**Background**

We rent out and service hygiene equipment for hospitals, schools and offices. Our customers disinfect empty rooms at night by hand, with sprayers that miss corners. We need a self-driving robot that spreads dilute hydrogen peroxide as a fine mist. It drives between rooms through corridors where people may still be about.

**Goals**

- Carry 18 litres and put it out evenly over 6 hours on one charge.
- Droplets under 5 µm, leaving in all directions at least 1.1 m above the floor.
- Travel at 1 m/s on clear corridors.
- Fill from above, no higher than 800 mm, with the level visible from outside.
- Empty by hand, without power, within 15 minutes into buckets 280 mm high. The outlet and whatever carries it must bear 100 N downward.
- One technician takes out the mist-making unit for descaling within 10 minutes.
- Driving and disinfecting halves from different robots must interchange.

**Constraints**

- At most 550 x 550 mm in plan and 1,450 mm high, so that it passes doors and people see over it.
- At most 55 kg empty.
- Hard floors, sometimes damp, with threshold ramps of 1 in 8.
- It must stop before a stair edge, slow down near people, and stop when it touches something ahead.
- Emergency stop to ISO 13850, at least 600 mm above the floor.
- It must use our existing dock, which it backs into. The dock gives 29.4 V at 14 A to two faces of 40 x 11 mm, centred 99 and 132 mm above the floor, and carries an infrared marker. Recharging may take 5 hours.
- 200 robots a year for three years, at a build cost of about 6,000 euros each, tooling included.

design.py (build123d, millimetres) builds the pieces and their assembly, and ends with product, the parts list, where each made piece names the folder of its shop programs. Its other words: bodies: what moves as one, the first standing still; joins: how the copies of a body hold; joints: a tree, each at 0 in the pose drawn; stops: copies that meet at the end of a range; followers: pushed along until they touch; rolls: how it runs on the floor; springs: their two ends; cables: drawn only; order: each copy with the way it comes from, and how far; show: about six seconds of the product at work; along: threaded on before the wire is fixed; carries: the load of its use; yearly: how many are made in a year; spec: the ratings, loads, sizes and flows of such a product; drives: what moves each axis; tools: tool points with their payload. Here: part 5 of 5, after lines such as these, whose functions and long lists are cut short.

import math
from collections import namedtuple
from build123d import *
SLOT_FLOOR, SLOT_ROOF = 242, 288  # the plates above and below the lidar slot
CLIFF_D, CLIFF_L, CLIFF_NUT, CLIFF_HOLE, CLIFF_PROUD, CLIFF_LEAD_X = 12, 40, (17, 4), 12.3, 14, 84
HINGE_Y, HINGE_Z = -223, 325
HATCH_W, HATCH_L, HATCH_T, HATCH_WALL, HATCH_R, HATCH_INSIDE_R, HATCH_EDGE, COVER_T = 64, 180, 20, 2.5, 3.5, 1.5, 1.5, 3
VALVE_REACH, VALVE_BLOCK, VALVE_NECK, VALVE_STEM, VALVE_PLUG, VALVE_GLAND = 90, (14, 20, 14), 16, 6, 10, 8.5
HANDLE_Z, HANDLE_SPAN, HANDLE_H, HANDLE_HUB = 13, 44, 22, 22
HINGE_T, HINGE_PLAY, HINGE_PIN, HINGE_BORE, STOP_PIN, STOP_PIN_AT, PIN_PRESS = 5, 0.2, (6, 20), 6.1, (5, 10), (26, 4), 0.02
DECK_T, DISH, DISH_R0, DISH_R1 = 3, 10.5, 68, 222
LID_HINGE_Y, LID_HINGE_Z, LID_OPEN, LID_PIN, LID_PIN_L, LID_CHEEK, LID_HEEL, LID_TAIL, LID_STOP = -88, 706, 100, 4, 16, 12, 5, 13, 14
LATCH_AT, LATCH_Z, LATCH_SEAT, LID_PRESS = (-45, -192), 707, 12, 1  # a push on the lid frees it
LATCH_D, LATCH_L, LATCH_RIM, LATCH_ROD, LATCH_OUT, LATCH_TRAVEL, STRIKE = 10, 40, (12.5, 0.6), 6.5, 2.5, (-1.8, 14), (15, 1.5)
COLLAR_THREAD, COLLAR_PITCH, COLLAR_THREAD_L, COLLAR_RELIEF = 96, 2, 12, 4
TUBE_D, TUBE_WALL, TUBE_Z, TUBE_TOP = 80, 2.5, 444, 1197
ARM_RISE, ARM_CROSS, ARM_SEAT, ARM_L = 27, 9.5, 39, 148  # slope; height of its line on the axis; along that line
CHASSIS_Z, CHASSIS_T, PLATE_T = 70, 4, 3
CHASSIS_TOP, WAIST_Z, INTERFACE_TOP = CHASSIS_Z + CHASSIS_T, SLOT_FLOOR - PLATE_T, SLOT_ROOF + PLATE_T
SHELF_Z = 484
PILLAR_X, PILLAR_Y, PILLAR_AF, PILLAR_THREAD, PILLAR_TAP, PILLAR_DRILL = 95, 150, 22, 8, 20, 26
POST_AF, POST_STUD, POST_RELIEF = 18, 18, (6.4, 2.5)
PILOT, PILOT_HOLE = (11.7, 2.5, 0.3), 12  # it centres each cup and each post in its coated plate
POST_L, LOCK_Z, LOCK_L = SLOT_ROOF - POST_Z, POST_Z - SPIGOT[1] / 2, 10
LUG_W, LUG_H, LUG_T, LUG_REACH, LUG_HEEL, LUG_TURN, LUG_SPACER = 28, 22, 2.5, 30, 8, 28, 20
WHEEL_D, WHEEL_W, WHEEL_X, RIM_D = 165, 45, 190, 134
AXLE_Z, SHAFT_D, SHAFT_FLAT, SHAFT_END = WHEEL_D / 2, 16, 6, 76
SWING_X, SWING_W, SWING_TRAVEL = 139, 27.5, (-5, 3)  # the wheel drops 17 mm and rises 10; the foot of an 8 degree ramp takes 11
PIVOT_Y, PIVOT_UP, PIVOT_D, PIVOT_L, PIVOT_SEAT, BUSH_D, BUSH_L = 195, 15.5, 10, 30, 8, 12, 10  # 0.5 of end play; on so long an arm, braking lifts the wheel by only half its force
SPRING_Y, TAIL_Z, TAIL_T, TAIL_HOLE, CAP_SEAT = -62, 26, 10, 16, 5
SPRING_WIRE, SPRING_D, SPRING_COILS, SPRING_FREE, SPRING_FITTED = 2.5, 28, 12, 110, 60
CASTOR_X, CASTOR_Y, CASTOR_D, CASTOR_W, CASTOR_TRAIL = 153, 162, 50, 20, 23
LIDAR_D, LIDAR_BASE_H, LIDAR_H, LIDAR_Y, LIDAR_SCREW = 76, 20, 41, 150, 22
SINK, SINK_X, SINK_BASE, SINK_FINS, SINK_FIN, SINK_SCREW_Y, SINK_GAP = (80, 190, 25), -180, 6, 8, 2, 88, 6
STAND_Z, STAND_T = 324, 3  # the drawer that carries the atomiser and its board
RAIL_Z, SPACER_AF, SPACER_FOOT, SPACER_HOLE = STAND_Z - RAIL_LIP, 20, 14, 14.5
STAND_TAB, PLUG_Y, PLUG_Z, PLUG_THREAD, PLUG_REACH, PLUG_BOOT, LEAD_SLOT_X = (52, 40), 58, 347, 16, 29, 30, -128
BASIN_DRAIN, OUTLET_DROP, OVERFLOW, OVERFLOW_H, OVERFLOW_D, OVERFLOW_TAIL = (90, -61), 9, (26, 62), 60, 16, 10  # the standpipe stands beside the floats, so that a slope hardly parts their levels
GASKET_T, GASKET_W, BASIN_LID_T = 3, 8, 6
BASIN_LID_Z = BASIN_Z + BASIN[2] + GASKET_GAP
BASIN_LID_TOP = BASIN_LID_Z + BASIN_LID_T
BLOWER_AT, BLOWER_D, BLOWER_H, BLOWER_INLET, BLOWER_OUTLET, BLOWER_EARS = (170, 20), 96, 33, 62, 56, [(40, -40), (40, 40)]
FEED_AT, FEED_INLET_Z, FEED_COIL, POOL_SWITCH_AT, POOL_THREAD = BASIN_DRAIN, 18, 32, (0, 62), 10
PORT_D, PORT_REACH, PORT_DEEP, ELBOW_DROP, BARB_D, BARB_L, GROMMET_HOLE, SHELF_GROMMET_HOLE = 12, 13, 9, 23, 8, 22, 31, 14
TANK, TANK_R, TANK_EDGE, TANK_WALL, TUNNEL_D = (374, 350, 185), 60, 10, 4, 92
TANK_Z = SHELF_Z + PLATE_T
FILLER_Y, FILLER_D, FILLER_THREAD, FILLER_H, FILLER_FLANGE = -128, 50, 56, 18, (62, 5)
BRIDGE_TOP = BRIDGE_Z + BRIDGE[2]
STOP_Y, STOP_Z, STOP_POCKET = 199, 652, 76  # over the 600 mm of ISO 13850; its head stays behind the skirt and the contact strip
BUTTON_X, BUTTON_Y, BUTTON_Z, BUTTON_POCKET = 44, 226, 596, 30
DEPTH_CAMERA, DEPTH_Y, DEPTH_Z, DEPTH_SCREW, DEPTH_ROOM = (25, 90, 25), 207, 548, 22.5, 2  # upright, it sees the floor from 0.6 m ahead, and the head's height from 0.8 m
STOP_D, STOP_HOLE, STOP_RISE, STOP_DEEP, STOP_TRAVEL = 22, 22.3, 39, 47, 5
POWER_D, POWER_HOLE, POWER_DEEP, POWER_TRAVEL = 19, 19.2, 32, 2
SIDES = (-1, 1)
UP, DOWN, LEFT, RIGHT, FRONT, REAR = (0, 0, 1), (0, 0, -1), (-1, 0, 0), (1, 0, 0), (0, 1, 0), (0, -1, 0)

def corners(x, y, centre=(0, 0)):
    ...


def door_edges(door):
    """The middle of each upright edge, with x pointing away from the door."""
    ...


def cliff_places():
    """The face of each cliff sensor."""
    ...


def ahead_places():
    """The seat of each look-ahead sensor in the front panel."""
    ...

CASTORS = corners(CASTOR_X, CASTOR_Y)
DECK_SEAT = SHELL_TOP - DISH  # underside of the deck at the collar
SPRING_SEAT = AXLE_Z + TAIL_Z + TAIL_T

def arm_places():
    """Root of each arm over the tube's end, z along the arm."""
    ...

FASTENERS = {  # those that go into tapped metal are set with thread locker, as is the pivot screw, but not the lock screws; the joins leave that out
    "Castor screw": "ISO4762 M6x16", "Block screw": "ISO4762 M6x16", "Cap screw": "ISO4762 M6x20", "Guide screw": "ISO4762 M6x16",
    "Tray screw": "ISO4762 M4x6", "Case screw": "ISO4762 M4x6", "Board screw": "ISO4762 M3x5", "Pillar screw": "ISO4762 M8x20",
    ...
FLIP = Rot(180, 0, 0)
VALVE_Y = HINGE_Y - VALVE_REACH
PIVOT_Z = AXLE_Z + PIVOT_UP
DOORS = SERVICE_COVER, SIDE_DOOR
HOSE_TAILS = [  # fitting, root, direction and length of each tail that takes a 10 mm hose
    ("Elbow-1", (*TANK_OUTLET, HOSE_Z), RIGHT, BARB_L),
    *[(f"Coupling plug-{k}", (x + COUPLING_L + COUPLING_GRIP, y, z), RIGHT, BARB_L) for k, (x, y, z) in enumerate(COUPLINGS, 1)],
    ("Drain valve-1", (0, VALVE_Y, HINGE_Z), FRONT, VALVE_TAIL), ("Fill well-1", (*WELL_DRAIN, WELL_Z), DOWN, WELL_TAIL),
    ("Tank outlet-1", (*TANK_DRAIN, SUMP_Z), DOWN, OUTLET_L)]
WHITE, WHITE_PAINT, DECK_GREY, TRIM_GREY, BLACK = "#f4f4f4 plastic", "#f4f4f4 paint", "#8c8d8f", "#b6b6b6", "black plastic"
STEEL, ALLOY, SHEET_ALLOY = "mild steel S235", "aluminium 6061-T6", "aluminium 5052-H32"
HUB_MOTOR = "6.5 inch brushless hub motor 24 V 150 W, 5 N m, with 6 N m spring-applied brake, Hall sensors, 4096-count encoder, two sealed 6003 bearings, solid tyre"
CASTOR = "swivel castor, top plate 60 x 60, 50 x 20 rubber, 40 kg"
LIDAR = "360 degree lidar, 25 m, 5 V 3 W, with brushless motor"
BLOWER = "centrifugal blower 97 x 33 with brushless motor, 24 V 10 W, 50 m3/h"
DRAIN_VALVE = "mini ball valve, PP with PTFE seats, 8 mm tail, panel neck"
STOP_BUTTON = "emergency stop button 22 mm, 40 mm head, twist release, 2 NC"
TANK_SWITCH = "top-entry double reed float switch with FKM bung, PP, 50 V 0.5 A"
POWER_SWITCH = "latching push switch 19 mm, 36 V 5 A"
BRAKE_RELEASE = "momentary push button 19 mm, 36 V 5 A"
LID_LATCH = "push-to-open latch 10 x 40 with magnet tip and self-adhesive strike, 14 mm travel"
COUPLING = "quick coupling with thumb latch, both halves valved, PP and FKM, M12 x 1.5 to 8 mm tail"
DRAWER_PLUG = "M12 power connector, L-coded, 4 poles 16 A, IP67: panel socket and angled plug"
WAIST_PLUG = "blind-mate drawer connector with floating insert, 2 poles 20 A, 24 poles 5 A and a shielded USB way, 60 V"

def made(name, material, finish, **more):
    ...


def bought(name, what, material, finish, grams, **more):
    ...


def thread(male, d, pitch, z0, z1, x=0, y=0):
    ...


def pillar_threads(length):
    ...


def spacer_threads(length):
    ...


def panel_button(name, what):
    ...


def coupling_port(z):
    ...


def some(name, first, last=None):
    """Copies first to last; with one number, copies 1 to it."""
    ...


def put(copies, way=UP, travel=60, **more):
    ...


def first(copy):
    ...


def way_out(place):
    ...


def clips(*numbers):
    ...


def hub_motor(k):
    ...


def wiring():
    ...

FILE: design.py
def order():
    arms = [{"group": f"{side} arm", "steps": [
        first(f"Swing arm-{k}"), put(f"Pivot bush-{2 * k - 1}", LEFT, 15), put(f"Pivot bush-{2 * k}", RIGHT, 15), put(sum(hub_motor(k), []), UP, 30),
        put(f"Axle cap-{k}", UP, 30), put(some("Cap screw", 2 * k - 1, 2 * k), UP, 30), put(f"Pivot screw-{k}", (s, 0, 0)),
        put(f"Pivot washer-{k}", (-s, 0, 0), 30), put(f"Pivot block-{k}", (-s, 0, 0), 30), put(some("Dowel", 2 * k - 1, 2 * k), DOWN, 15)]} for k, s, side in WHEELS]
    guides = [{"group": f"guide {k}", "steps": [first(f"Spring guide-{k}"), put(f"Buffer-{k + 2}", DOWN, 70)]} for k in (1, 2)]
    outward = [way_out(place) for place in arm_places()]
    edges = [way_out(place) for door in DOORS for place in door_edges(door)]
    jambs = [{"group": f"jamb {k}", "steps": [first(f"Jamb-{k}"), put(some("Door insert", 2 * k - 1, 2 * k), way, 10)]} for k, way in enumerate(edges, 1)]
    door_fixings = [put(some("Door screw", 2 * k - 1, 2 * k), way, 15) for k, way in enumerate(edges, 1)]
    hoses = [{"group": f"{name} hose", "steps": [first(f"Coupling plug-{k}"), *clips(k + 1)]} for k, name in enumerate(("feed", "pool"), 1)]
    sensors = [[put(name, way_out(place * FLIP), 25), put(f"Cliff sensor nut-{k}", way_out(place), 20), put(f"Cliff sensor nut-{k + 6}", way_out(place * FLIP), 40)]
               for k, (name, place) in enumerate(zip(some("Cliff sensor", 4) + some("Range sensor", 2), cliff_places() + ahead_places()), 1)]
    cliffs = [{"group": f"cliff {k}", "steps": [first(f"Cliff bracket-{k}"), *steps]} for k, steps in enumerate(sensors[:4], 1)]
    leaves = [{"group": f"{side} leaf", "steps": [first(f"Hinge leaf-{k}"), put(f"Stop pin-{k}", (-s, 0, 0), 10)]} for k, s, side in WHEELS]
    return [
        first("Chassis-1"), put(some("Skirt standoff", 4), UP, 15), put("Grommet-1", UP, 10),
        *[put([f"Castor plate-{k}", f"Castor fork-{k}", f"Castor wheel-{k}"], DOWN, 20) for k in range(1, 5)],
        put(some("Castor screw", 16), DOWN, 25), put(some("Castor nut", 16), UP, 20), put(some("Buffer", 2)),
        *arms, put("@left arm", UP, 130), put("@right arm", UP, 130), put(some("Block screw", 4), DOWN),
        put(some("Spring", 2)), *guides, put("@guide 1", UP, 110), put("@guide 2", UP, 110), put(some("Guide screw", 2), DOWN),
        {"group": "boards", "steps": [first("Board tray-1"), put(some("Standoff", 8), DOWN, 15), put(some("Battery pad", 3, 4), DOWN, 15),
                                      put("Lead clip-1", LEFT, 10), put("Lead clip-2", RIGHT, 10),
                                      put(["Power board-1", "Control board-1"]), put(some("Board screw", 8))]},
        put("@boards", UP, 130), put(some("Tray screw", 4), UP, 130),
        put(["Wheel driver-1", "Computer-1", "Speaker-1"], UP, 130), put(some("Case screw", 10)),
        put(some("Lower pillar", 4), UP, 130), put(some("Pillar screw", 4), DOWN),
        # The skirt stays on. Its leads are plugged in from above, while the base is still open.
        {"group": "contacts", "steps": [first("Contact holder-1"), put(some("Charging contact", 2), REAR, 15), put(some("Contact sleeve", 2), FRONT, 10),
                                        put(some("Ring terminal", 2), FRONT, 10), put(some("Contact screw", 4), FRONT, 15)]},
        *jambs,
        {"group": "skirt", "steps": [first("Skirt-1"), put(some("Lug", 4), DOWN), put("@contacts", FRONT, 20), put("@jamb 1", REAR, 20), put("@jamb 2", REAR, 20),
                                     put("Sonar-1", REAR, 30), put("Contact strip-1", DOWN)]},
        put("@skirt", DOWN, 240), put(some("Skirt screw", 4), DOWN),
        *cliffs, *[put(f"@cliff {k}", DOWN) for k in range(1, 5)], put(some("Cliff screw", 8), DOWN),
        {"group": "lidar", "steps": [first("Waist plate-1"), put(["Lidar base-1", "Lidar rotor-1"]), put(some("Lidar screw", 4), DOWN),
                                     put("Waist socket-1"), put(some("Case screw", 13, 14)), put("Waist grommet-1", UP, 10)]},
        # The leads of the waist socket are plugged in through the open waist plate.
        put("@lidar"), put(some("Post cup", 4)), put(some("Cup screw", 4)), put("Downpipe-1", UP, 220),
        {"group": "slot floor", "steps": [first("Lower trim-1"), put("Slot floor-1")]},
        put("@slot floor", UP, 90), put(some("Floor screw", 4)),
        {"group": "pod", "steps": [first("Pod-1"), put("Docking camera-1", REAR, 30), put("Pod window-1", REAR, 10)]},
        put("@pod", REAR), put(some("Pod screw", 2)),
        # The sprayer is built and wired on the bench. Its hoses are crimped beforehand; only the drain hose's upper end is crimped in place, through the side doorway.
        {"group": "drip tray", "steps": [first("Drip tray-1"), put("Tray drain-1")]},
        *hoses, *leaves,
        {"group": "hatch", "steps": [
            first("Hatch-1"), put(some("Hatch strap", 2), UP, 25), put("@left leaf", UP, 25), put("@right leaf", UP, 25), put("Hatch pin-1", LEFT, 30), put("Hatch pin-2", RIGHT, 30),
            put(["Drain valve-1", "Drain valve plug-1"]), *clips(4), put("Spout-1", REAR, 90), put("Hatch cover-1"), put(some("Hatch magnet", 3, 4), UP, 10),
            put(some("Cover screw", 6)), put(some("Cover screw", 7, 8), DOWN), put("Drain valve nut-1"), put("Drain handle-1"), put("Handle screw-1")]},
        {"group": "rear panel", "steps": [first("Rear panel-1"), put("Level pane-1", REAR, 25), put(some("Hatch magnet", 2), REAR, 25)]},
        {"group": "front panel", "steps": [
            first("Front panel-1"), put(["Stop button body-1", "Stop button head-1"], FRONT), put("Stop button nut-1", REAR, 20), put("Stop button contacts-1", REAR, 20),
            *[put([f"{name} body-1", f"{name} button-1"], FRONT) for name in BUTTONS], put([f"{name} nut-1" for name in BUTTONS], REAR, 40),
            put("Depth camera-1", FRONT, 30), put(some("Camera screw", 2), REAR, 15), *sensors[4], *sensors[5]]},
        {"group": "bracket", "steps": [first("Hinge bracket-1"), put(some("Bracket nut", 2), UP, 40)]},
        {"group": "shell", "steps": [first("Shell-1"), put("@rear panel", FRONT, 30), put("@front panel", REAR, 30), put(some("Lug", 5, 8), DOWN, 30),
                                     put("@jamb 3", LEFT, 20), put("@jamb 4", LEFT, 20), put("@hatch", REAR, 110), put("@bracket", DOWN),
                                     put(some("Leaf screw", 2), LEFT, 15), put(some("Leaf screw", 3, 4), RIGHT, 15)]},
        {"group": "shelf", "steps": [first("Shelf-1"), put(some("Upper pillar", 5, 6)), put(some("Shelf screw", 5, 6), DOWN), put("Gauge lamp-1", DOWN, 10),
                                     put(some("Shelf grommet", 2), UP, 10)]},
        {"group": "tank", "steps": [
            first("Tank-1"), put(["Elbow-1", "Tank outlet-1"], DOWN, 10), *clips(1, 6), put(["Tank switch-1", "Tank switch bung-1"], UP, 180),
            put("Filler neck-1", UP, 10), put("Strainer-1", UP, 70), put("Filler cap-1", UP, 20)]},
        {"group": "bridge", "steps": [first("Tank bridge-1"), put(some("Tank pad", 2), DOWN, 15)]},
        {"group": "lid", "steps": [first("Fill lid-1"), put("Lid latch strike-1", DOWN, 10)]},
        {"group": "well", "steps": [first("Fill well-1"), put("Well seal-1", DOWN, 10), *clips(5), put(["Lid latch barrel-1", "Lid latch plunger-1"], UP, 45), put("@lid", UP, 30),
                                    put("Lid pin-1", LEFT, 30), put("Lid pin-2", RIGHT, 30)]},
        {"group": "deck", "steps": [first("Deck-1"), put("@well", DOWN, 30), put(some("Lug", 9, 12), DOWN, 10)]},
        {"group": "sprayer", "steps": [
            first("Slot roof-1"), put("Upper trim-1"), put("Interface plate-1"), put(some("Shell spacer", 4)), put(some("Roof screw", 4), DOWN),
            put(some("Waist post", 4), DOWN), put(some("Upper pillar", 4)), put(["Stabiliser-1", "Waist plug-1"]), put(some("Case screw", 11, 12) + some("Case screw", 15, 16)),
            put("@drip tray", UP, 230), put(some("Drip washer", 6)), put(some("Rail spacer", 4) + some("Drawer spacer", 2)), put(some("Plate screw", 6), DOWN),
            put(some("Rail", 2)), put(some("Rail screw", 4)),
            put("@shell", UP, 200), put(some("Shell screw", 4), UP, 420), put(some("Bracket screw", 2), DOWN),
            put("@shelf", UP, 240), put(some("Shelf screw", 4), UP, 240),
            put("@tank", UP, 280), put("@bridge"), put(some("Shelf screw", 7, 8)), put("Tube guide-1"), put(some("Flange screw", 4)),
            put("@deck"), put("Collar-1", UP, 30)]},
        put("@sprayer"), put(["Lock screw-1", "Lock screw-3"], REAR, 80), put(["Lock screw-2", "Lock screw-4"], FRONT, 80),
        # What follows comes off again for service: atomiser, tube, head, battery, and the cover over the fuses.
        {"group": "basin lid", "steps": [
            first("Basin lid-1"), put("Tube socket-1"), put("Socket key-1", FRONT, 15), put("Tube seal-1"), put("Baffle-1", DOWN),
            put(some("Lid screw", 2), DOWN), put(some("Lid nut", 2)), put(["Blower housing-1", "Blower impeller-1"]), put("Air duct-1"),
            put(some("Lid screw", 3, 6)), put(some("Lid nut", 3, 6), DOWN), put("Feed valve-1"), put("Panel nut-1", DOWN),
            put("Pool switch-1", DOWN), put("Pool switch nut-1")]},
        {"group": "stand", "steps": [first("Basin stand-1"), put(some("Sink nut", 2), DOWN, 10), put("Drawer socket-1", RIGHT, 20), put("Drawer socket nut-1", LEFT, 15)]},
        {"group": "atomiser", "steps": [
            first("Basin-1"), put("Basin outlet-1", DOWN), put(some("Disc insert", 24), DOWN, 10), put("Basin gasket-1"), put("@basin lid", UP, 100),
            put(some("Basin screw", 10), DOWN, 100), put(some("Lid nut", 7, 16)),
            put(some("Piezo disc", 6), DOWN), put(some("Disc retainer", 6), DOWN), put(some("Disc screw", 24), DOWN),
            put("@stand", DOWN), put(some("Foot screw", 6), DOWN), put("Overflow valve-1", DOWN, 20), put(some("Coupling socket", 2), RIGHT, 15),
            put("Heat sink-1"), put(some("Sink screw", 2)), put(some("Board spacer", 4)), put("Thermal pad-1"), put("Mist board-1"), put(some("Board screw", 9, 12))]},
        put("@atomiser", RIGHT, 470), *[{"put": [f"Thumb screw-{k}"], "path": [[0, 0, 12], [0, -16 * s, 0], [120, 0, 0]]} for k, s in enumerate(SIDES, 1)],
        put("@feed hose", RIGHT, 20), put("@pool hose", RIGHT, 20), put("Drawer plug-1", RIGHT, 15),
        put("Side door-1", RIGHT, 20), *door_fixings[2:], put("Mist tube-1", UP, 300),
        {"group": "head", "steps": [first("Head hub-1"), put("Head seal-1", DOWN, 20), *[put(f"Nozzle arm-{k + 1}", way, 25) for k, way in enumerate(outward)]]},
        put("@head"),
        {"group": "battery", "steps": [first("Battery tray-1"), put(some("Battery pad", 2), UP, 15), put("Battery-1")]},
        put("@battery", DOWN, 160), put(some("Tray screw", 5, 8), DOWN),
        {"group": "service cover", "steps": [first("Service cover-1"), put("Sonar-2", FRONT, 30)]},
        put("@service cover", FRONT, 30), *door_fixings[:2],
    ]


def joint(name, on, moves, at, axis, kind="hinge", **more):
    return {"name": name, "type": kind, "on": on, "moves": moves, "at": list(at), "axis": list(axis), **more}


WHEELS = ((1, -1, "left"), (2, 1, "right"))
BUTTONS = "Power switch", "Brake release"
MOUTHS = [[round(v, 1) for v in (Pos(0, 0, TUBE_TOP) * place * Pos(0, 0, ARM_L - 6)).position] for place in arm_places()]

product = {
    "name": "Autonomous mist disinfection robot",
    "yearly": 200,
    "pieces": {
        **made("Chassis", STEEL, "dark grey paint"), **made("Waist plate", STEEL, "dark grey paint"), **made("Interface plate", STEEL, "dark grey paint"),
        **made("Shelf", STEEL, "dark grey paint"), **made("Battery tray", STEEL, "dark grey paint"), **made("Axle cap", STEEL, "zinc steel"),
        **made("Board tray", SHEET_ALLOY, "aluminium"), **made("Basin stand", SHEET_ALLOY, "aluminium"), **made("Tank bridge", SHEET_ALLOY, "aluminium"),
        **made("Swing arm", ALLOY, "aluminium"), **made("Pivot block", ALLOY, "aluminium"), **made("Spring guide", ALLOY, "aluminium"),
        **made("Spring", "spring steel", "zinc steel"),
        **made("Lower pillar", ALLOY, "aluminium", threads=pillar_threads(WAIST_Z - CHASSIS_TOP)),
        **made("Upper pillar", ALLOY, "aluminium", threads=pillar_threads(SHELF_Z - INTERFACE_TOP)),
        **made("Waist post", ALLOY, "black anodised aluminium", threads=[thread(True, PILLAR_THREAD, 1.25, POST_L + PILOT[1] + POST_RELIEF[1], POST_L + POST_STUD)]),
        **made("Post cup", ALLOY, "black anodised aluminium"), **made("Cliff bracket", STEEL, "zinc steel"), **made("Disc retainer", SHEET_ALLOY, "aluminium"),
        **made("Rail spacer", ALLOY, "aluminium", threads=spacer_threads(RAIL_Z - INTERFACE_TOP)),
        **made("Drawer spacer", ALLOY, "aluminium", threads=spacer_threads(STAND_Z - INTERFACE_TOP)),
        **made("Hatch strap", "stainless steel 304", "stainless steel"), **made("Hinge leaf", "stainless steel 304", "stainless steel"), **made("Hinge bracket", STEEL, "zinc steel"),
        **made("Downpipe", "PVC", BLACK), **made("Battery pad", "foam", "black rubber"), **made("Tank pad", "foam", "black rubber"),
        **made("Well seal", "rubber EPDM", "black rubber"),
        **made("Skirt", "ABS", WHITE), **made("Shell", "ABS", WHITE), **made("Lug", "ABS", WHITE),
        **made("Service cover", "ABS", WHITE), **made("Side door", "ABS", WHITE), **made("Jamb", "ABS", WHITE), **made("Rail", "acetal (POM)", BLACK),
        **made("Lower trim", "ABS", f"{TRIM_GREY} plastic"), **made("Upper trim", "ABS", "#d2d2d2 plastic"),
        **made("Slot floor", "ABS", BLACK), **made("Slot roof", "ABS", BLACK), **made("Deck", "ABS", f"{DECK_GREY} plastic"),
        **made("Pod", "PA12", f"{TRIM_GREY} paint"),
        **made("Pod window", "acrylic", BLACK),  # black to the eye but clear to infrared
        **made("Level pane", "acrylic", "#4fbad2 plastic"),  # tinted but clear, so that the tank's lit rib shows through it
        **made("Contact holder", "PA12", WHITE), **made("Charging contact", "copper", "nickel"),
        **made("Rear panel", "ABS", "#e2e2e2 plastic"), **made("Front panel", "ABS", WHITE), **made("Hatch", "ABS", WHITE),
        **made("Hatch cover", "PA12", "#e8e8e8 paint"), **made("Spout", "stainless steel 316", "stainless steel"),
        **made("Fill lid", "PA12", f"{DECK_GREY} paint"), **made("Fill well", "ABS", "dark grey plastic"),
        **made("Collar", "ABS", WHITE, threads=[thread(False, COLLAR_THREAD, COLLAR_PITCH, 0, COLLAR_THREAD_L)]),
        **made("Tube guide", "acetal (POM)", BLACK, threads=[
            thread(True, COLLAR_THREAD, COLLAR_PITCH, DECK_SEAT - BRIDGE_TOP + COLLAR_RELIEF, DECK_SEAT - BRIDGE_TOP + DECK_T + COLLAR_THREAD_L)]),
        **made("Mist tube", "PVC", WHITE), **made("Head hub", "PA12", WHITE_PAINT), **made("Nozzle arm", "ABS", WHITE),
        **made("Tank", "HDPE", "#dfeef2 plastic"), **made("Drip tray", "HDPE", "light grey plastic"), **made("Basin", "HDPE", "#e6e6dc plastic"),
        **made("Basin lid", "PP", "#e6e6dc plastic"), **made("Tube socket", "PP", "#e6e6dc plastic"), **made("Basin gasket", "foam", "grey rubber"),
        **made("Baffle", "stainless steel 316", "stainless steel"), **made("Air duct", "PA12", "dark grey plastic"),
        **made("Heat sink", "aluminium 6063-T6", "black anodised aluminium"),
        **made("Power board", "FR4", "green"), **made("Control board", "FR4", "green"), **made("Mist board", "FR4", "green"),
        **bought("Hub motor stator", HUB_MOTOR, "steel", "copper", 2100), **bought("Hub motor rotor", HUB_MOTOR, "aluminium", "dark grey paint", 1400),
        **bought("Tyre", HUB_MOTOR, "rubber", "black rubber", 370),
        **bought("Hub bearing inner ring", HUB_MOTOR, "bearing steel", "steel", 12), **bought("Hub bearing outer ring", HUB_MOTOR, "bearing steel", "steel", 27),
        **bought("Castor plate", CASTOR, "zinc steel", "zinc steel", 86), **bought("Castor fork", CASTOR, "zinc steel", "zinc steel", 93),
        **bought("Castor wheel", CASTOR, "rubber", "black rubber", 33),
        **bought("Pivot bush", "flanged plain bush 10 x 12 x 10, flange 18, plastic", "filled pa6", "dark grey plastic", 0.7),
        **bought("Pivot screw", "shoulder screw 10 x 40, M8, ISO 7379, 12.9", "alloy steel 12.9", "blackened steel", 39, threads=[thread(True, 8, 1.25, -2.8, -13)]),
        **bought("Buffer", "rubber buffer ring 20 x 9.6 x 11.5", "rubber", "black rubber", 3),
        **bought("Battery", "lithium-ion battery pack 25.9 V 75 Ah, 105 cells 21700, 50 A, with fuse, protection board, thermistor and XT60 socket", "ABS", "#2456a6 plastic", 9000),
        **bought("Wheel driver", "dual hub servo motor driver 24 V, 2 x 15 A, 30 A peak, CAN, with brake terminals", "aluminium", "black anodised aluminium", 450),
        **bought("Computer", "fanless navigation computer 12 V 20 W with Wi-Fi and 4G radio", "aluminium", "dark grey paint", 650),
        **bought("Speaker", "boxed loudspeaker 4 ohm 3 W", "ABS", BLACK, 25),
        **bought("Lidar base", LIDAR, "ABS", BLACK, 110, threads=[thread(False, 3, 0.5, 0, 6, x, y) for x, y in corners(LIDAR_SCREW, LIDAR_SCREW)]),
        **bought("Lidar rotor", LIDAR, "ABS", BLACK, 80),
        **bought("Sonar", "sealed ultrasonic range sensor 5 V 0.1 W in a rubber sleeve, for a 16 mm hole", "rubber", "black rubber", 10),
        **bought("Cliff sensor", "laser time-of-flight distance switch M12 x 1, 5 V 0.1 W, 20 to 400 mm", "stainless steel", "stainless steel", 18, threads=[thread(True, CLIFF_D, 1, 1, CLIFF_L - 6)]),
        **bought("Range sensor", "laser time-of-flight distance switch M12 x 1, 5 V 0.35 W, 0.1 to 2.5 m, 100 Hz", "stainless steel", "stainless steel", 18,
                 threads=[thread(True, CLIFF_D, 1, 1, CLIFF_L - 6)]),
        **bought("Waist socket", f"socket of a {WAIST_PLUG}", "PBT", BLACK, 55), **bought("Waist plug", f"hooded plug of a {WAIST_PLUG}", "PBT", BLACK, 80),
        **bought("Cliff sensor nut", "sensor nut M12 x 1, stainless", "stainless steel", "stainless steel", 4, threads=[thread(False, CLIFF_D, 1, 0, CLIFF_NUT[1])]),
        **bought("Contact strip", "self-adhesive foam safety edge 28 x 28, 1300 long, 5 V, closes within 5 mm, yields 17 mm, with 8.2 kohm end resistor", "foam", "light grey rubber", 350),
        **bought("Depth camera", "stereo depth camera 90 x 25 x 25, 87 x 58 degrees, USB, 5 V 2 W", "aluminium", "dark grey paint", 72,
                 threads=[thread(False, 3, 0.5, 0, 5, 0, s * DEPTH_SCREW) for s in SIDES]),
        **bought("Stabiliser", "potted buck-boost converter 18-36 V to 24 V 10 A, 96%, IP68", "aluminium", "aluminium", 380),
        **bought("Gauge lamp", "sealed self-adhesive LED module, white, 5 V 0.2 W", "PC", WHITE, 2),
        **bought("Drawer socket", DRAWER_PLUG, "brass", "nickel", 22, threads=[thread(True, PLUG_THREAD, 1.5, -14, -0.5), thread(True, 12, 1, 4, 15)]),
        **bought("Drawer socket nut", DRAWER_PLUG, "brass", "nickel", 3, threads=[thread(False, PLUG_THREAD, 1.5, 0, 3)]),
        **bought("Drawer plug", DRAWER_PLUG, "pa6", BLACK, 30, threads=[thread(False, 12, 1, 4, 15)]),  # the thread is that of its coupling ring
        **bought("Lead clip", "self-adhesive clip 19 x 19 for a 7 mm lead", "pa6", WHITE, 1),
        **bought("Contact sleeve", "brass spacer 5 x 3.2 x 4", "brass", "nickel", 0.4),
        **bought("Hose clip", "ear clip for a 10 mm hose, 5 wide, stainless", "stainless steel", "stainless steel", 0.9),
        **bought("Drip washer", "sealing washer 20 x 14 x 2, FKM", "rubber FKM", "black rubber", 0.6),
        **bought("Overflow valve", "duckbill valve for a 16 mm tail, silicone, opens at 3 mbar", "silicone", "white rubber", 3),
        **bought("Socket key", "PP welding rod 5 x 10", "PP", WHITE, 0.18),
        **bought("Docking camera", "infrared docking camera module, USB, 5 V 1.5 W", "ABS", BLACK, 30),
        **bought("Ring terminal", "ring terminal M3, 2.5 mm2", "copper", "tin", 1),
        **bought("Stop button body", STOP_BUTTON, "pa6", "yellow plastic", 14, threads=[thread(True, STOP_D, 1.5, -13, -0.5)]),
        **bought("Stop button head", STOP_BUTTON, "pa6", "red plastic", 14), **bought("Stop button contacts", STOP_BUTTON, "pa6", "grey plastic", 28),
        **bought("Stop button nut", STOP_BUTTON, "pa6", "grey plastic", 4, threads=[thread(False, STOP_D, 1.5, -8, -2)]),
        **panel_button("Power switch", POWER_SWITCH), **panel_button("Brake release", BRAKE_RELEASE),
        **bought("Lid latch barrel", LID_LATCH, "acetal (POM)", "grey plastic", 2.6), **bought("Lid latch plunger", LID_LATCH, "acetal (POM)", "grey plastic", 2.1),
        **bought("Lid latch strike", LID_LATCH, "stainless steel 430", "stainless steel", 1.9),
        **bought("Piezo disc", "ultrasonic atomiser transducer 20 mm, 1.7 MHz, 24 V 25 W, 500 ml/h, glass coated, in FKM boot", "rubber FKM", "black rubber", 7),
        **bought("Thermal pad", "thermal gap pad 124 x 26 x 6.5, 3 W/mK", "silicone", "light blue rubber", 54),
        **bought("Blower housing", BLOWER, "PBT", BLACK, 140), **bought("Blower impeller", BLOWER, "PBT", BLACK, 45),
        **bought("Feed valve", "solenoid valve 2/2, closed at rest, PP and FKM, 24 V 5 W, 0 to 0.2 bar", "PP", WHITE, 85,
                 threads=[thread(True, PORT_D, 1.5, -1, -BASIN_LID_T - 10), coupling_port(FEED_INLET_Z)]),
        **bought("Panel nut", "panel nut M12 x 1.5, PP", "PP", WHITE, 1, threads=[thread(False, PORT_D, 1.5, 0, 6)]),
        **bought("Pool switch", "double reed float switch, PP, 50 V 0.5 A", "PP", WHITE, 18, threads=[thread(True, POOL_THREAD, 1.5, 1, BASIN_LID_T + 8)]),
        **bought("Pool switch nut", "panel nut M10, PP", "PP", WHITE, 1, threads=[thread(False, POOL_THREAD, 1.5, 0, 5)]),
        **bought("Tank switch", TANK_SWITCH, "PP", WHITE, 22), **bought("Tank switch bung", TANK_SWITCH, "rubber FKM", "black rubber", 3),
        **bought("Grommet", "grommet for a 31 mm hole in 4 mm plate and a 25 mm pipe", "rubber", "black rubber", 3.5),
        **bought("Waist grommet", "grommet for a 31 mm hole in 3 mm plate and a 25 mm pipe", "rubber", "black rubber", 3),
        **bought("Shelf grommet", "grommet for a 14 mm hole in 3 mm plate, 10 mm bore", "rubber", "black rubber", 0.9),
        **bought("Elbow", "weld-on tank elbow, HDPE, 8 mm tail", "HDPE", WHITE, 3), **bought("Tank outlet", "weld-on straight tank fitting, HDPE, 8 mm tail", "HDPE", WHITE, 1.2),
        **bought("Tray drain", "weld-on drain fitting, HDPE, 14 mm spout", "HDPE", WHITE, 1.5),
        **bought("Basin outlet", "weld-on elbow, HDPE, with M12 x 1.5 port", "HDPE", WHITE, 4.5, threads=[coupling_port(-OUTLET_DROP)]),
        **bought("Coupling socket", COUPLING, "PP", "grey plastic", 7, threads=[thread(True, PORT_D, 1.5, -0.5, 1 - PORT_DEEP)]), **bought("Coupling plug", COUPLING, "PP", "grey plastic", 3),
        **bought("Filler neck", "weld-on filler neck 56 x 4", "HDPE", WHITE, 18, threads=[thread(True, FILLER_THREAD, 4, FILLER_FLANGE[1] + 1, FILLER_H)]),
        **bought("Filler cap", "vented tank cap 56 x 4", "PP", "blue plastic", 13, threads=[thread(False, FILLER_THREAD, 4, -12, 0)]),
        **bought("Strainer", "basket strainer for a 44 mm neck", "PP", WHITE, 8),
        **bought("Drain valve", DRAIN_VALVE, "PP", "grey plastic", 6, threads=[thread(True, VALVE_NECK, 1, VALVE_BLOCK[2] / 2, HANDLE_Z - 0.2)]),
        **bought("Drain valve plug", DRAIN_VALVE, "PP", "grey plastic", 2, threads=[thread(False, 3, 0.5, HANDLE_Z + 7, HANDLE_Z - 1)]),
        **bought("Drain valve nut", "panel nut M16 x 1, stainless", "stainless steel", "stainless steel", 4, threads=[thread(False, VALVE_NECK, 1, 0, 2.6)]),
        **bought("Drain handle", "butterfly handle for a 6 mm square stem", "PP", "#e0261f plastic", 7),
        **bought("Shell spacer", "hexagon standoff M4 x 20, female-female, 7 across flats", "brass", "nickel", 5, threads=[thread(False, 4, 0.7, 0, LUG_SPACER)]),
        **bought("Board spacer", "male-female hexagon standoff M3 x 6 + 6, 5.5 across flats, brass", "brass", "nickel", 1.4,
                 threads=[thread(True, 3, 0.5, -0.75, -SINK_BASE), thread(False, 3, 0.5, SINK_GAP, 1.5)]),
        **bought("Hatch magnet", "block magnet 12 x 4 x 2, N42", "neodymium", "nickel", 0.7),
        **bought("Thumb screw", "knurled thumb screw M4 x 10, with collar, head 16 x 9.5", "stainless steel", "stainless steel", 8.5, threads=[thread(True, 4, 0.7, 0, -10)]),
        "Standoff": {"bought": "STANDOFF M3x10"}, "Skirt standoff": {"bought": "STANDOFF M4x8"}, "Sink nut": {"bought": "CLINCH M3"},
        "Door insert": {"bought": "INSERT M4x6"}, "Disc insert": {"bought": "INSERT M3x5"}, "Dowel": {"bought": "ISO2338 4x12"},
        "Lid nut": {"bought": "ISO10511 M4", "finish": "stainless steel"}, "Castor nut": {"bought": "ISO7040 M6", "finish": "stainless steel"},
        "Bracket nut": {"bought": "CLINCH M6"}, "Pivot washer": {"bought": "ISO7089 M10", "finish": "stainless steel"},
        **{name: {"bought": f"ISO2338 {d}x{length}", "material": "stainless steel", "finish": "stainless steel"}
           for name, (d, length) in (("Hatch pin", HINGE_PIN), ("Stop pin", STOP_PIN), ("Lid pin", (LID_PIN, LID_PIN_L)))},
        "Tube seal": {"bought": "ORING 80x3", "material": "silicone"}, "Head seal": {"bought": "ORING 70x2.5", "material": "silicone"},  # 50 Shore, fitted with PTFE grease
        **{name: {"bought": size, "finish": "blackened steel" if name in ("Floor screw", "Pod screw", "Roof screw", "Lock screw") else "stainless steel"} for name, size in FASTENERS.items()},
    },
    "bodies": {
        "frame": ["Chassis-1"],
        **{f"{side} arm": [f"Swing arm-{k}", f"Axle cap-{k}", *some("Cap screw", 2 * k - 1, 2 * k), *some("Pivot bush", 2 * k - 1, 2 * k), *hub_motor(k)[0]] for k, _, side in WHEELS},
        **{f"{side} wheel": hub_motor(k)[1] for k, _, side in WHEELS},
        **{f"castor fork {k}": [f"Castor fork-{k}"] for k in range(1, 5)},
        **{f"castor wheel {k}": [f"Castor wheel-{k}"] for k in range(1, 5)},
        "lidar rotor": ["Lidar rotor-1"], "impeller": ["Blower impeller-1"],
        "hatch": ["Hatch-1", "Hatch cover-1", "Drain valve-1", "Drain valve nut-1", "Spout-1", "Hose clip-4", *some("Cover screw", 8), *some("Hatch magnet", 3, 4),
                  *some("Hatch strap", 2), *some("Hatch pin", 2)],
        "drain handle": ["Drain valve plug-1", "Drain handle-1", "Handle screw-1"],
        "fill lid": ["Fill lid-1", "Lid latch strike-1", *some("Lid pin", 2)], "latch plunger": ["Lid latch plunger-1"],
        "stop head": ["Stop button head-1"], "power button": ["Power switch button-1"], "release button": ["Brake release button-1"],
    },
    "joins": [
        *[[f"Pivot bush-{k}", f"Swing arm-{(k + 1) // 2}", "press"] for k in range(1, 5)],
        *[[f"Buffer-{k + n}", f"Spring guide-{k}", "press"] for k in (1, 2) for n in (0, 2)],
        *[[standoff, "Chassis-1", "press"] for standoff in some("Skirt standoff", 4)],
        *[[standoff, "Board tray-1", "press"] for standoff in some("Standoff", 8)],  # these and the skirt's clinch themselves into the sheet
        *[[f"Lug-{k + 1}", ("Skirt-1", "Shell-1", "Deck-1")[k // 4], "glue"] for k in range(12)],
        ["Sonar-1", "Skirt-1", "press"], ["Sonar-2", "Service cover-1", "press"],  # rubber, with a barb behind the wall
        *[[f"Dowel-{k}", f"Pivot block-{(k + 1) // 2}", "press"] for k in range(1, 5)], *[[nut, "Basin stand-1", "press"] for nut in some("Sink nut", 2)],
        *[[f"Jamb-{k}", "Skirt-1" if k < 3 else "Shell-1", "glue"] for k in range(1, 5)], *[[f"Door insert-{k}", f"Jamb-{(k + 1) // 2}", "press"] for k in range(1, 9)],
        ["Contact holder-1", "Skirt-1", "glue"], ["Lower trim-1", "Slot floor-1", "glue"], ["Upper trim-1", "Slot roof-1", "glue"], ["Pod window-1", "Pod-1", "glue"],
        ["Rear panel-1", "Shell-1", "glue"], ["Front panel-1", "Shell-1", "glue"], ["Level pane-1", "Rear panel-1", "glue"], ["Fill well-1", "Deck-1", "glue"],
        *[[f"Hatch magnet-{k}", "Rear panel-1" if k < 3 else "Hatch cover-1", "glue"] for k in range(1, 5)],
        ["Lid latch barrel-1", "Fill well-1", "press"], ["Lid latch strike-1", "Fill lid-1", "glue"],
        *[join for k in (1, 2) for join in ([f"Hatch strap-{k}", "Hatch-1", "glue"], [f"Hatch pin-{k}", f"Hatch strap-{k}", "press"], [f"Stop pin-{k}", f"Hinge leaf-{k}", "press"])],
        *[[insert, "Basin-1", "press"] for insert in some("Disc insert", 24)], *[["Downpipe-1", grommet, "press"] for grommet in ("Grommet-1", "Waist grommet-1")],
        *[[pin, "Fill lid-1", "glue"] for pin in some("Lid pin", 2)], *[[nut, "Hinge bracket-1", "press"] for nut in some("Bracket nut", 2)],
        ["Spout-1", "Hatch-1", "glue"], ["Tube socket-1", "Basin lid-1", "weld"], ["Socket key-1", "Tube socket-1", "weld"], ["Filler neck-1", "Tank-1", "weld"],
        ["Basin outlet-1", "Basin-1", "weld"], ["Elbow-1", "Tank-1", "weld"], ["Tank outlet-1", "Tank-1", "weld"], ["Overflow valve-1", "Basin-1", "press"],
        ["Tank switch bung-1", "Tank-1", "press"],  # it goes in loose, and the switch's nut swells it
        ["Tray drain-1", "Drip tray-1", "weld"],
        *[["Mist tube-1", seal, "press"] for seal in ("Tube seal-1", "Head seal-1")], ["Head seal-1", "Head hub-1", "press"],  # tube and head pull off by hand, against the O-rings' friction
        ["Tube seal-1", "Tube socket-1", "press"],
        *[[arm, "Head hub-1", "glue"] for arm in some("Nozzle arm", 4)],
        *[[f"Hose clip-{k}", fitting, "crimp"] for k, (fitting, *_) in enumerate(HOSE_TAILS, 1)],  # the hose lies between them
        # The rest are self-adhesive.
        *[[f"Battery pad-{k}", "Battery tray-1" if k < 3 else "Board tray-1", "glue"] for k in range(1, 5)], *[[clip, "Board tray-1", "glue"] for clip in some("Lead clip", 2)],
        *[[pad, "Tank bridge-1", "glue"] for pad in some("Tank pad", 2)],
        ["Thermal pad-1", "Heat sink-1", "glue"], ["Well seal-1", "Fill well-1", "glue"], ["Contact strip-1", "Skirt-1", "glue"], ["Gauge lamp-1", "Shelf-1", "glue"],
    ],
    "joints": [
        *[joint(f"{side} suspension", "frame", f"{side} arm", (s * SWING_X, PIVOT_Y, PIVOT_Z), LEFT, range=list(SWING_TRAVEL), holds_by="load") for _, s, side in WHEELS],
        *[joint(f"{side} wheel", f"{side} arm", f"{side} wheel", (s * WHEEL_X, 0, AXLE_Z), LEFT) for _, s, side in WHEELS],
        *[joint(f"castor swivel {k}", "frame", f"castor fork {k}", (x, y, CHASSIS_Z), UP) for k, (x, y) in enumerate(CASTORS, 1)],
        *[joint(f"castor wheel {k}", f"castor fork {k}", f"castor wheel {k}", (x, y - CASTOR_TRAIL, CASTOR_D / 2), LEFT) for k, (x, y) in enumerate(CASTORS, 1)],
        joint("lidar", "frame", "lidar rotor", (0, LIDAR_Y, SLOT_FLOOR + LIDAR_BASE_H), UP),
        joint("blower", "frame", "impeller", (*BLOWER_AT, BASIN_LID_TOP + BLOWER_H / 2), DOWN),
        joint("hatch", "frame", "hatch", (0, HINGE_Y, HINGE_Z), LEFT, range=[0, 90], holds_by="hand"),  # shut, its magnets hold it
        joint("drain valve", "hatch", "drain handle", (0, VALVE_Y, HINGE_Z), UP, range=[0, 90], holds_by=["Drain valve-1", "Drain valve plug-1"]),
        joint("fill lid", "frame", "fill lid", (0, LID_HINGE_Y, LID_HINGE_Z), LEFT, range=[-LID_PRESS, LID_OPEN], holds_by="hand"),  # open, it leans past centre
        joint("lid latch", "frame", "latch plunger", (*LATCH_AT, LATCH_Z), UP, "slide", range=list(LATCH_TRAVEL)),  # its heart cam holds it in until the lid is pushed
        joint("stop button", "frame", "stop head", (0, STOP_Y, STOP_Z), REAR, "slide", range=[0, STOP_TRAVEL]),
        joint("power switch", "frame", "power button", (-BUTTON_X, BUTTON_Y, BUTTON_Z), REAR, "slide", range=[0, POWER_TRAVEL]),
        joint("brake release", "frame", "release button", (BUTTON_X, BUTTON_Y, BUTTON_Z), REAR, "slide", range=[0, POWER_TRAVEL]),
    ],
    "stops": [
        *[{"joint": f"{side} suspension", "at": at, "between": [f"Swing arm-{k}", f"Buffer-{k + n}"]} for k, _, side in WHEELS for at, n in zip(SWING_TRAVEL, (0, 2))],
        {"joint": "hatch", "at": 0, "between": ["Hatch strap-1", "Stop pin-1"]}, {"joint": "hatch", "at": 90, "between": ["Hatch-1", "Rear panel-1"]},
        {"joint": "fill lid", "at": -LID_PRESS, "between": ["Lid latch strike-1", "Lid latch barrel-1"]}, {"joint": "fill lid", "at": LID_OPEN, "between": ["Fill lid-1", "Fill well-1"]},
    ],
    "followers": [{"joint": "lid latch", "between": ["Lid latch plunger-1", "Lid latch strike-1"], "toward": 1}],

    "springs": [{"copy": f"Spring-{k}", "from": ["frame", [s * SWING_X, SPRING_Y, SPRING_SEAT + SPRING_FITTED]], "to": [f"{side} arm", [s * SWING_X, SPRING_Y, SPRING_SEAT]]}
                for k, s, side in WHEELS],
    "rolls": {"along": list(FRONT), "wheels": [*[[f"{side} wheel", f"Tyre-{k}"] for k, _, side in WHEELS], *[[f"castor wheel {k}", f"Castor wheel-{k}"] for k in range(1, 5)]]},
    # It runs at 1.2 m/s only straight ahead, while both look-ahead sensors find the floor and lidar, sonar and depth camera see nothing within 0.7 m.
    # The wheel driver is set to 1 m/s2 at most, which keeps the front castors of the empty robot on the floor.
    "drives": [
        *[{"joint": f"{side} wheel", "by": [f"Hub motor stator-{k}", f"Hub motor rotor-{k}"], "rated": 5, "peak": 12, "speed": 840, "brake": True} for k, _, side in WHEELS],
        {"joint": "lidar", "by": ["Lidar base-1", "Lidar rotor-1"], "rated": 0.01, "peak": 0.02, "speed": 3600, "brake": False},
        {"joint": "blower", "by": ["Blower housing-1", "Blower impeller-1"], "rated": 0.02, "peak": 0.03, "speed": 21600, "brake": False},
    ],
    "tools": [{"on": "Tank-1", "at": [0, 0, TANK_Z + TANK[2] / 2], "payload_kg": 18}],
    "carries": [{"on": ["Tank-1"], "newtons": 177}],
    # Rails:
    #   Battery, 25.9 V (21 to 29.4), F1 30 A: the pack, by a lead that is pulled behind the service cover to isolate it.
    #   Dock, 29.4 V 14 A: contacts, F4 20 A, an ideal diode and a shunt. It charges a pack that is flat or switched off, and the contacts are dead off the dock.
    #     Its plug is a Mega-Fit, which the battery's XT60 doesn't fit.
    #   Switched, 25.9 V 3 A: F3 5 A, then the power switch by the button cable; it feeds both converters, the stop button and the brake release.
    #   Drive, 25.9 V 28 A peak: relays K1 and K2 in series, each coil behind one contact of the stop button. The control board lets them close only
    #     once the rail is precharged, and reads the node between them for a welded contact. It feeds the wheel driver and, by F2 15 A, the stabiliser.
    #   Brakes, 25.9 V 1.3 A, pulsed down to 8 W once open: a transistor behind the stop button, or the release button while it is held.
    #   Sprayer, 24 V 7 A: the stabiliser, by the drawer's plug to the mist board. Every lead between base and sprayer passes the waist plug.
    #   12 V 2.3 A: converter U3, to the computer, which feeds lidar and both cameras (5 V, USB) and the speaker.
    #   5 V 0.6 A: converter U4, to the control board, both sonars, four cliff sensors, two look-ahead sensors and the gauge lamp.
    # Loads and inputs:
    #   Hub motors (6 A rated, 14 A peak each), their Hall sensors, encoders and brakes: wheel driver, one lead through each hollow shaft; CAN from the control board.
    #   Six piezo discs (1 A each): on the mist board, a half bridge each, with its own timer and shunt, by which it is tuned and held at 25 W.
    #   Blower (0.4 A) and feed valve (0.2 A): a transistor and a fuse each (1 A and 0.5 A); pool switch: two inputs. The mist board reports to the control board through the drawer's plug.
    #   Sonars, cliff and look-ahead sensors, contact strip and tank switch: inputs of the control board, which drops both relays at an edge or a touch.
    # The tank drains straight to the spout, without power, at about 2 l/min. The pool is let out by its own hose, behind the side door.
    "cables": wiring(),
    "order": order(),
    "show": [
        {"move": {"drain valve": 90}, "seconds": 0.5},
        {"move": {"drain valve": 0, "fill lid": LID_OPEN}, "seconds": 0.8},
        {"move": {"hatch": 90, "fill lid": 0}, "seconds": 1.2},
        {"move": {"roll": 700, "lidar": 1800, "blower": 2700}, "seconds": 2.2},
        {"move": {"roll": 0, "lidar": 3240, "blower": 4860}, "seconds": 1.8},
    ],
    # Driving with full mist it takes 236 W of the pack's 1940 Wh, so one charge empties one tank, even at 80% of the pack's capacity.
    "spec": {"size": [546, None, 1300], "grams": 49000, "volts": 25.9, "watts": 236, "run_hours": 6,
             "loads": [{"on": "Hatch-1", "newtons": 100, "way": list(DOWN), "at": [0, HINGE_Y - HATCH_L + 10, HINGE_Z]}], "flows": [
        {"of": "water", "bar": 0.04, "in": [0, VALVE_Y + BARB_L + 8, HINGE_Z], "out": [0, HINGE_Y - HATCH_L + 2, HINGE_Z], "open": {"drain valve": 90}, "shut": {"drain valve": 0}, "bore": 5},
        *[{"of": "air", "bar": 0.003, "in": [*BLOWER_AT, BASIN_LID_Z + 1], "out": mouth, "bore": 8} for mouth in MOUTHS]]},
}
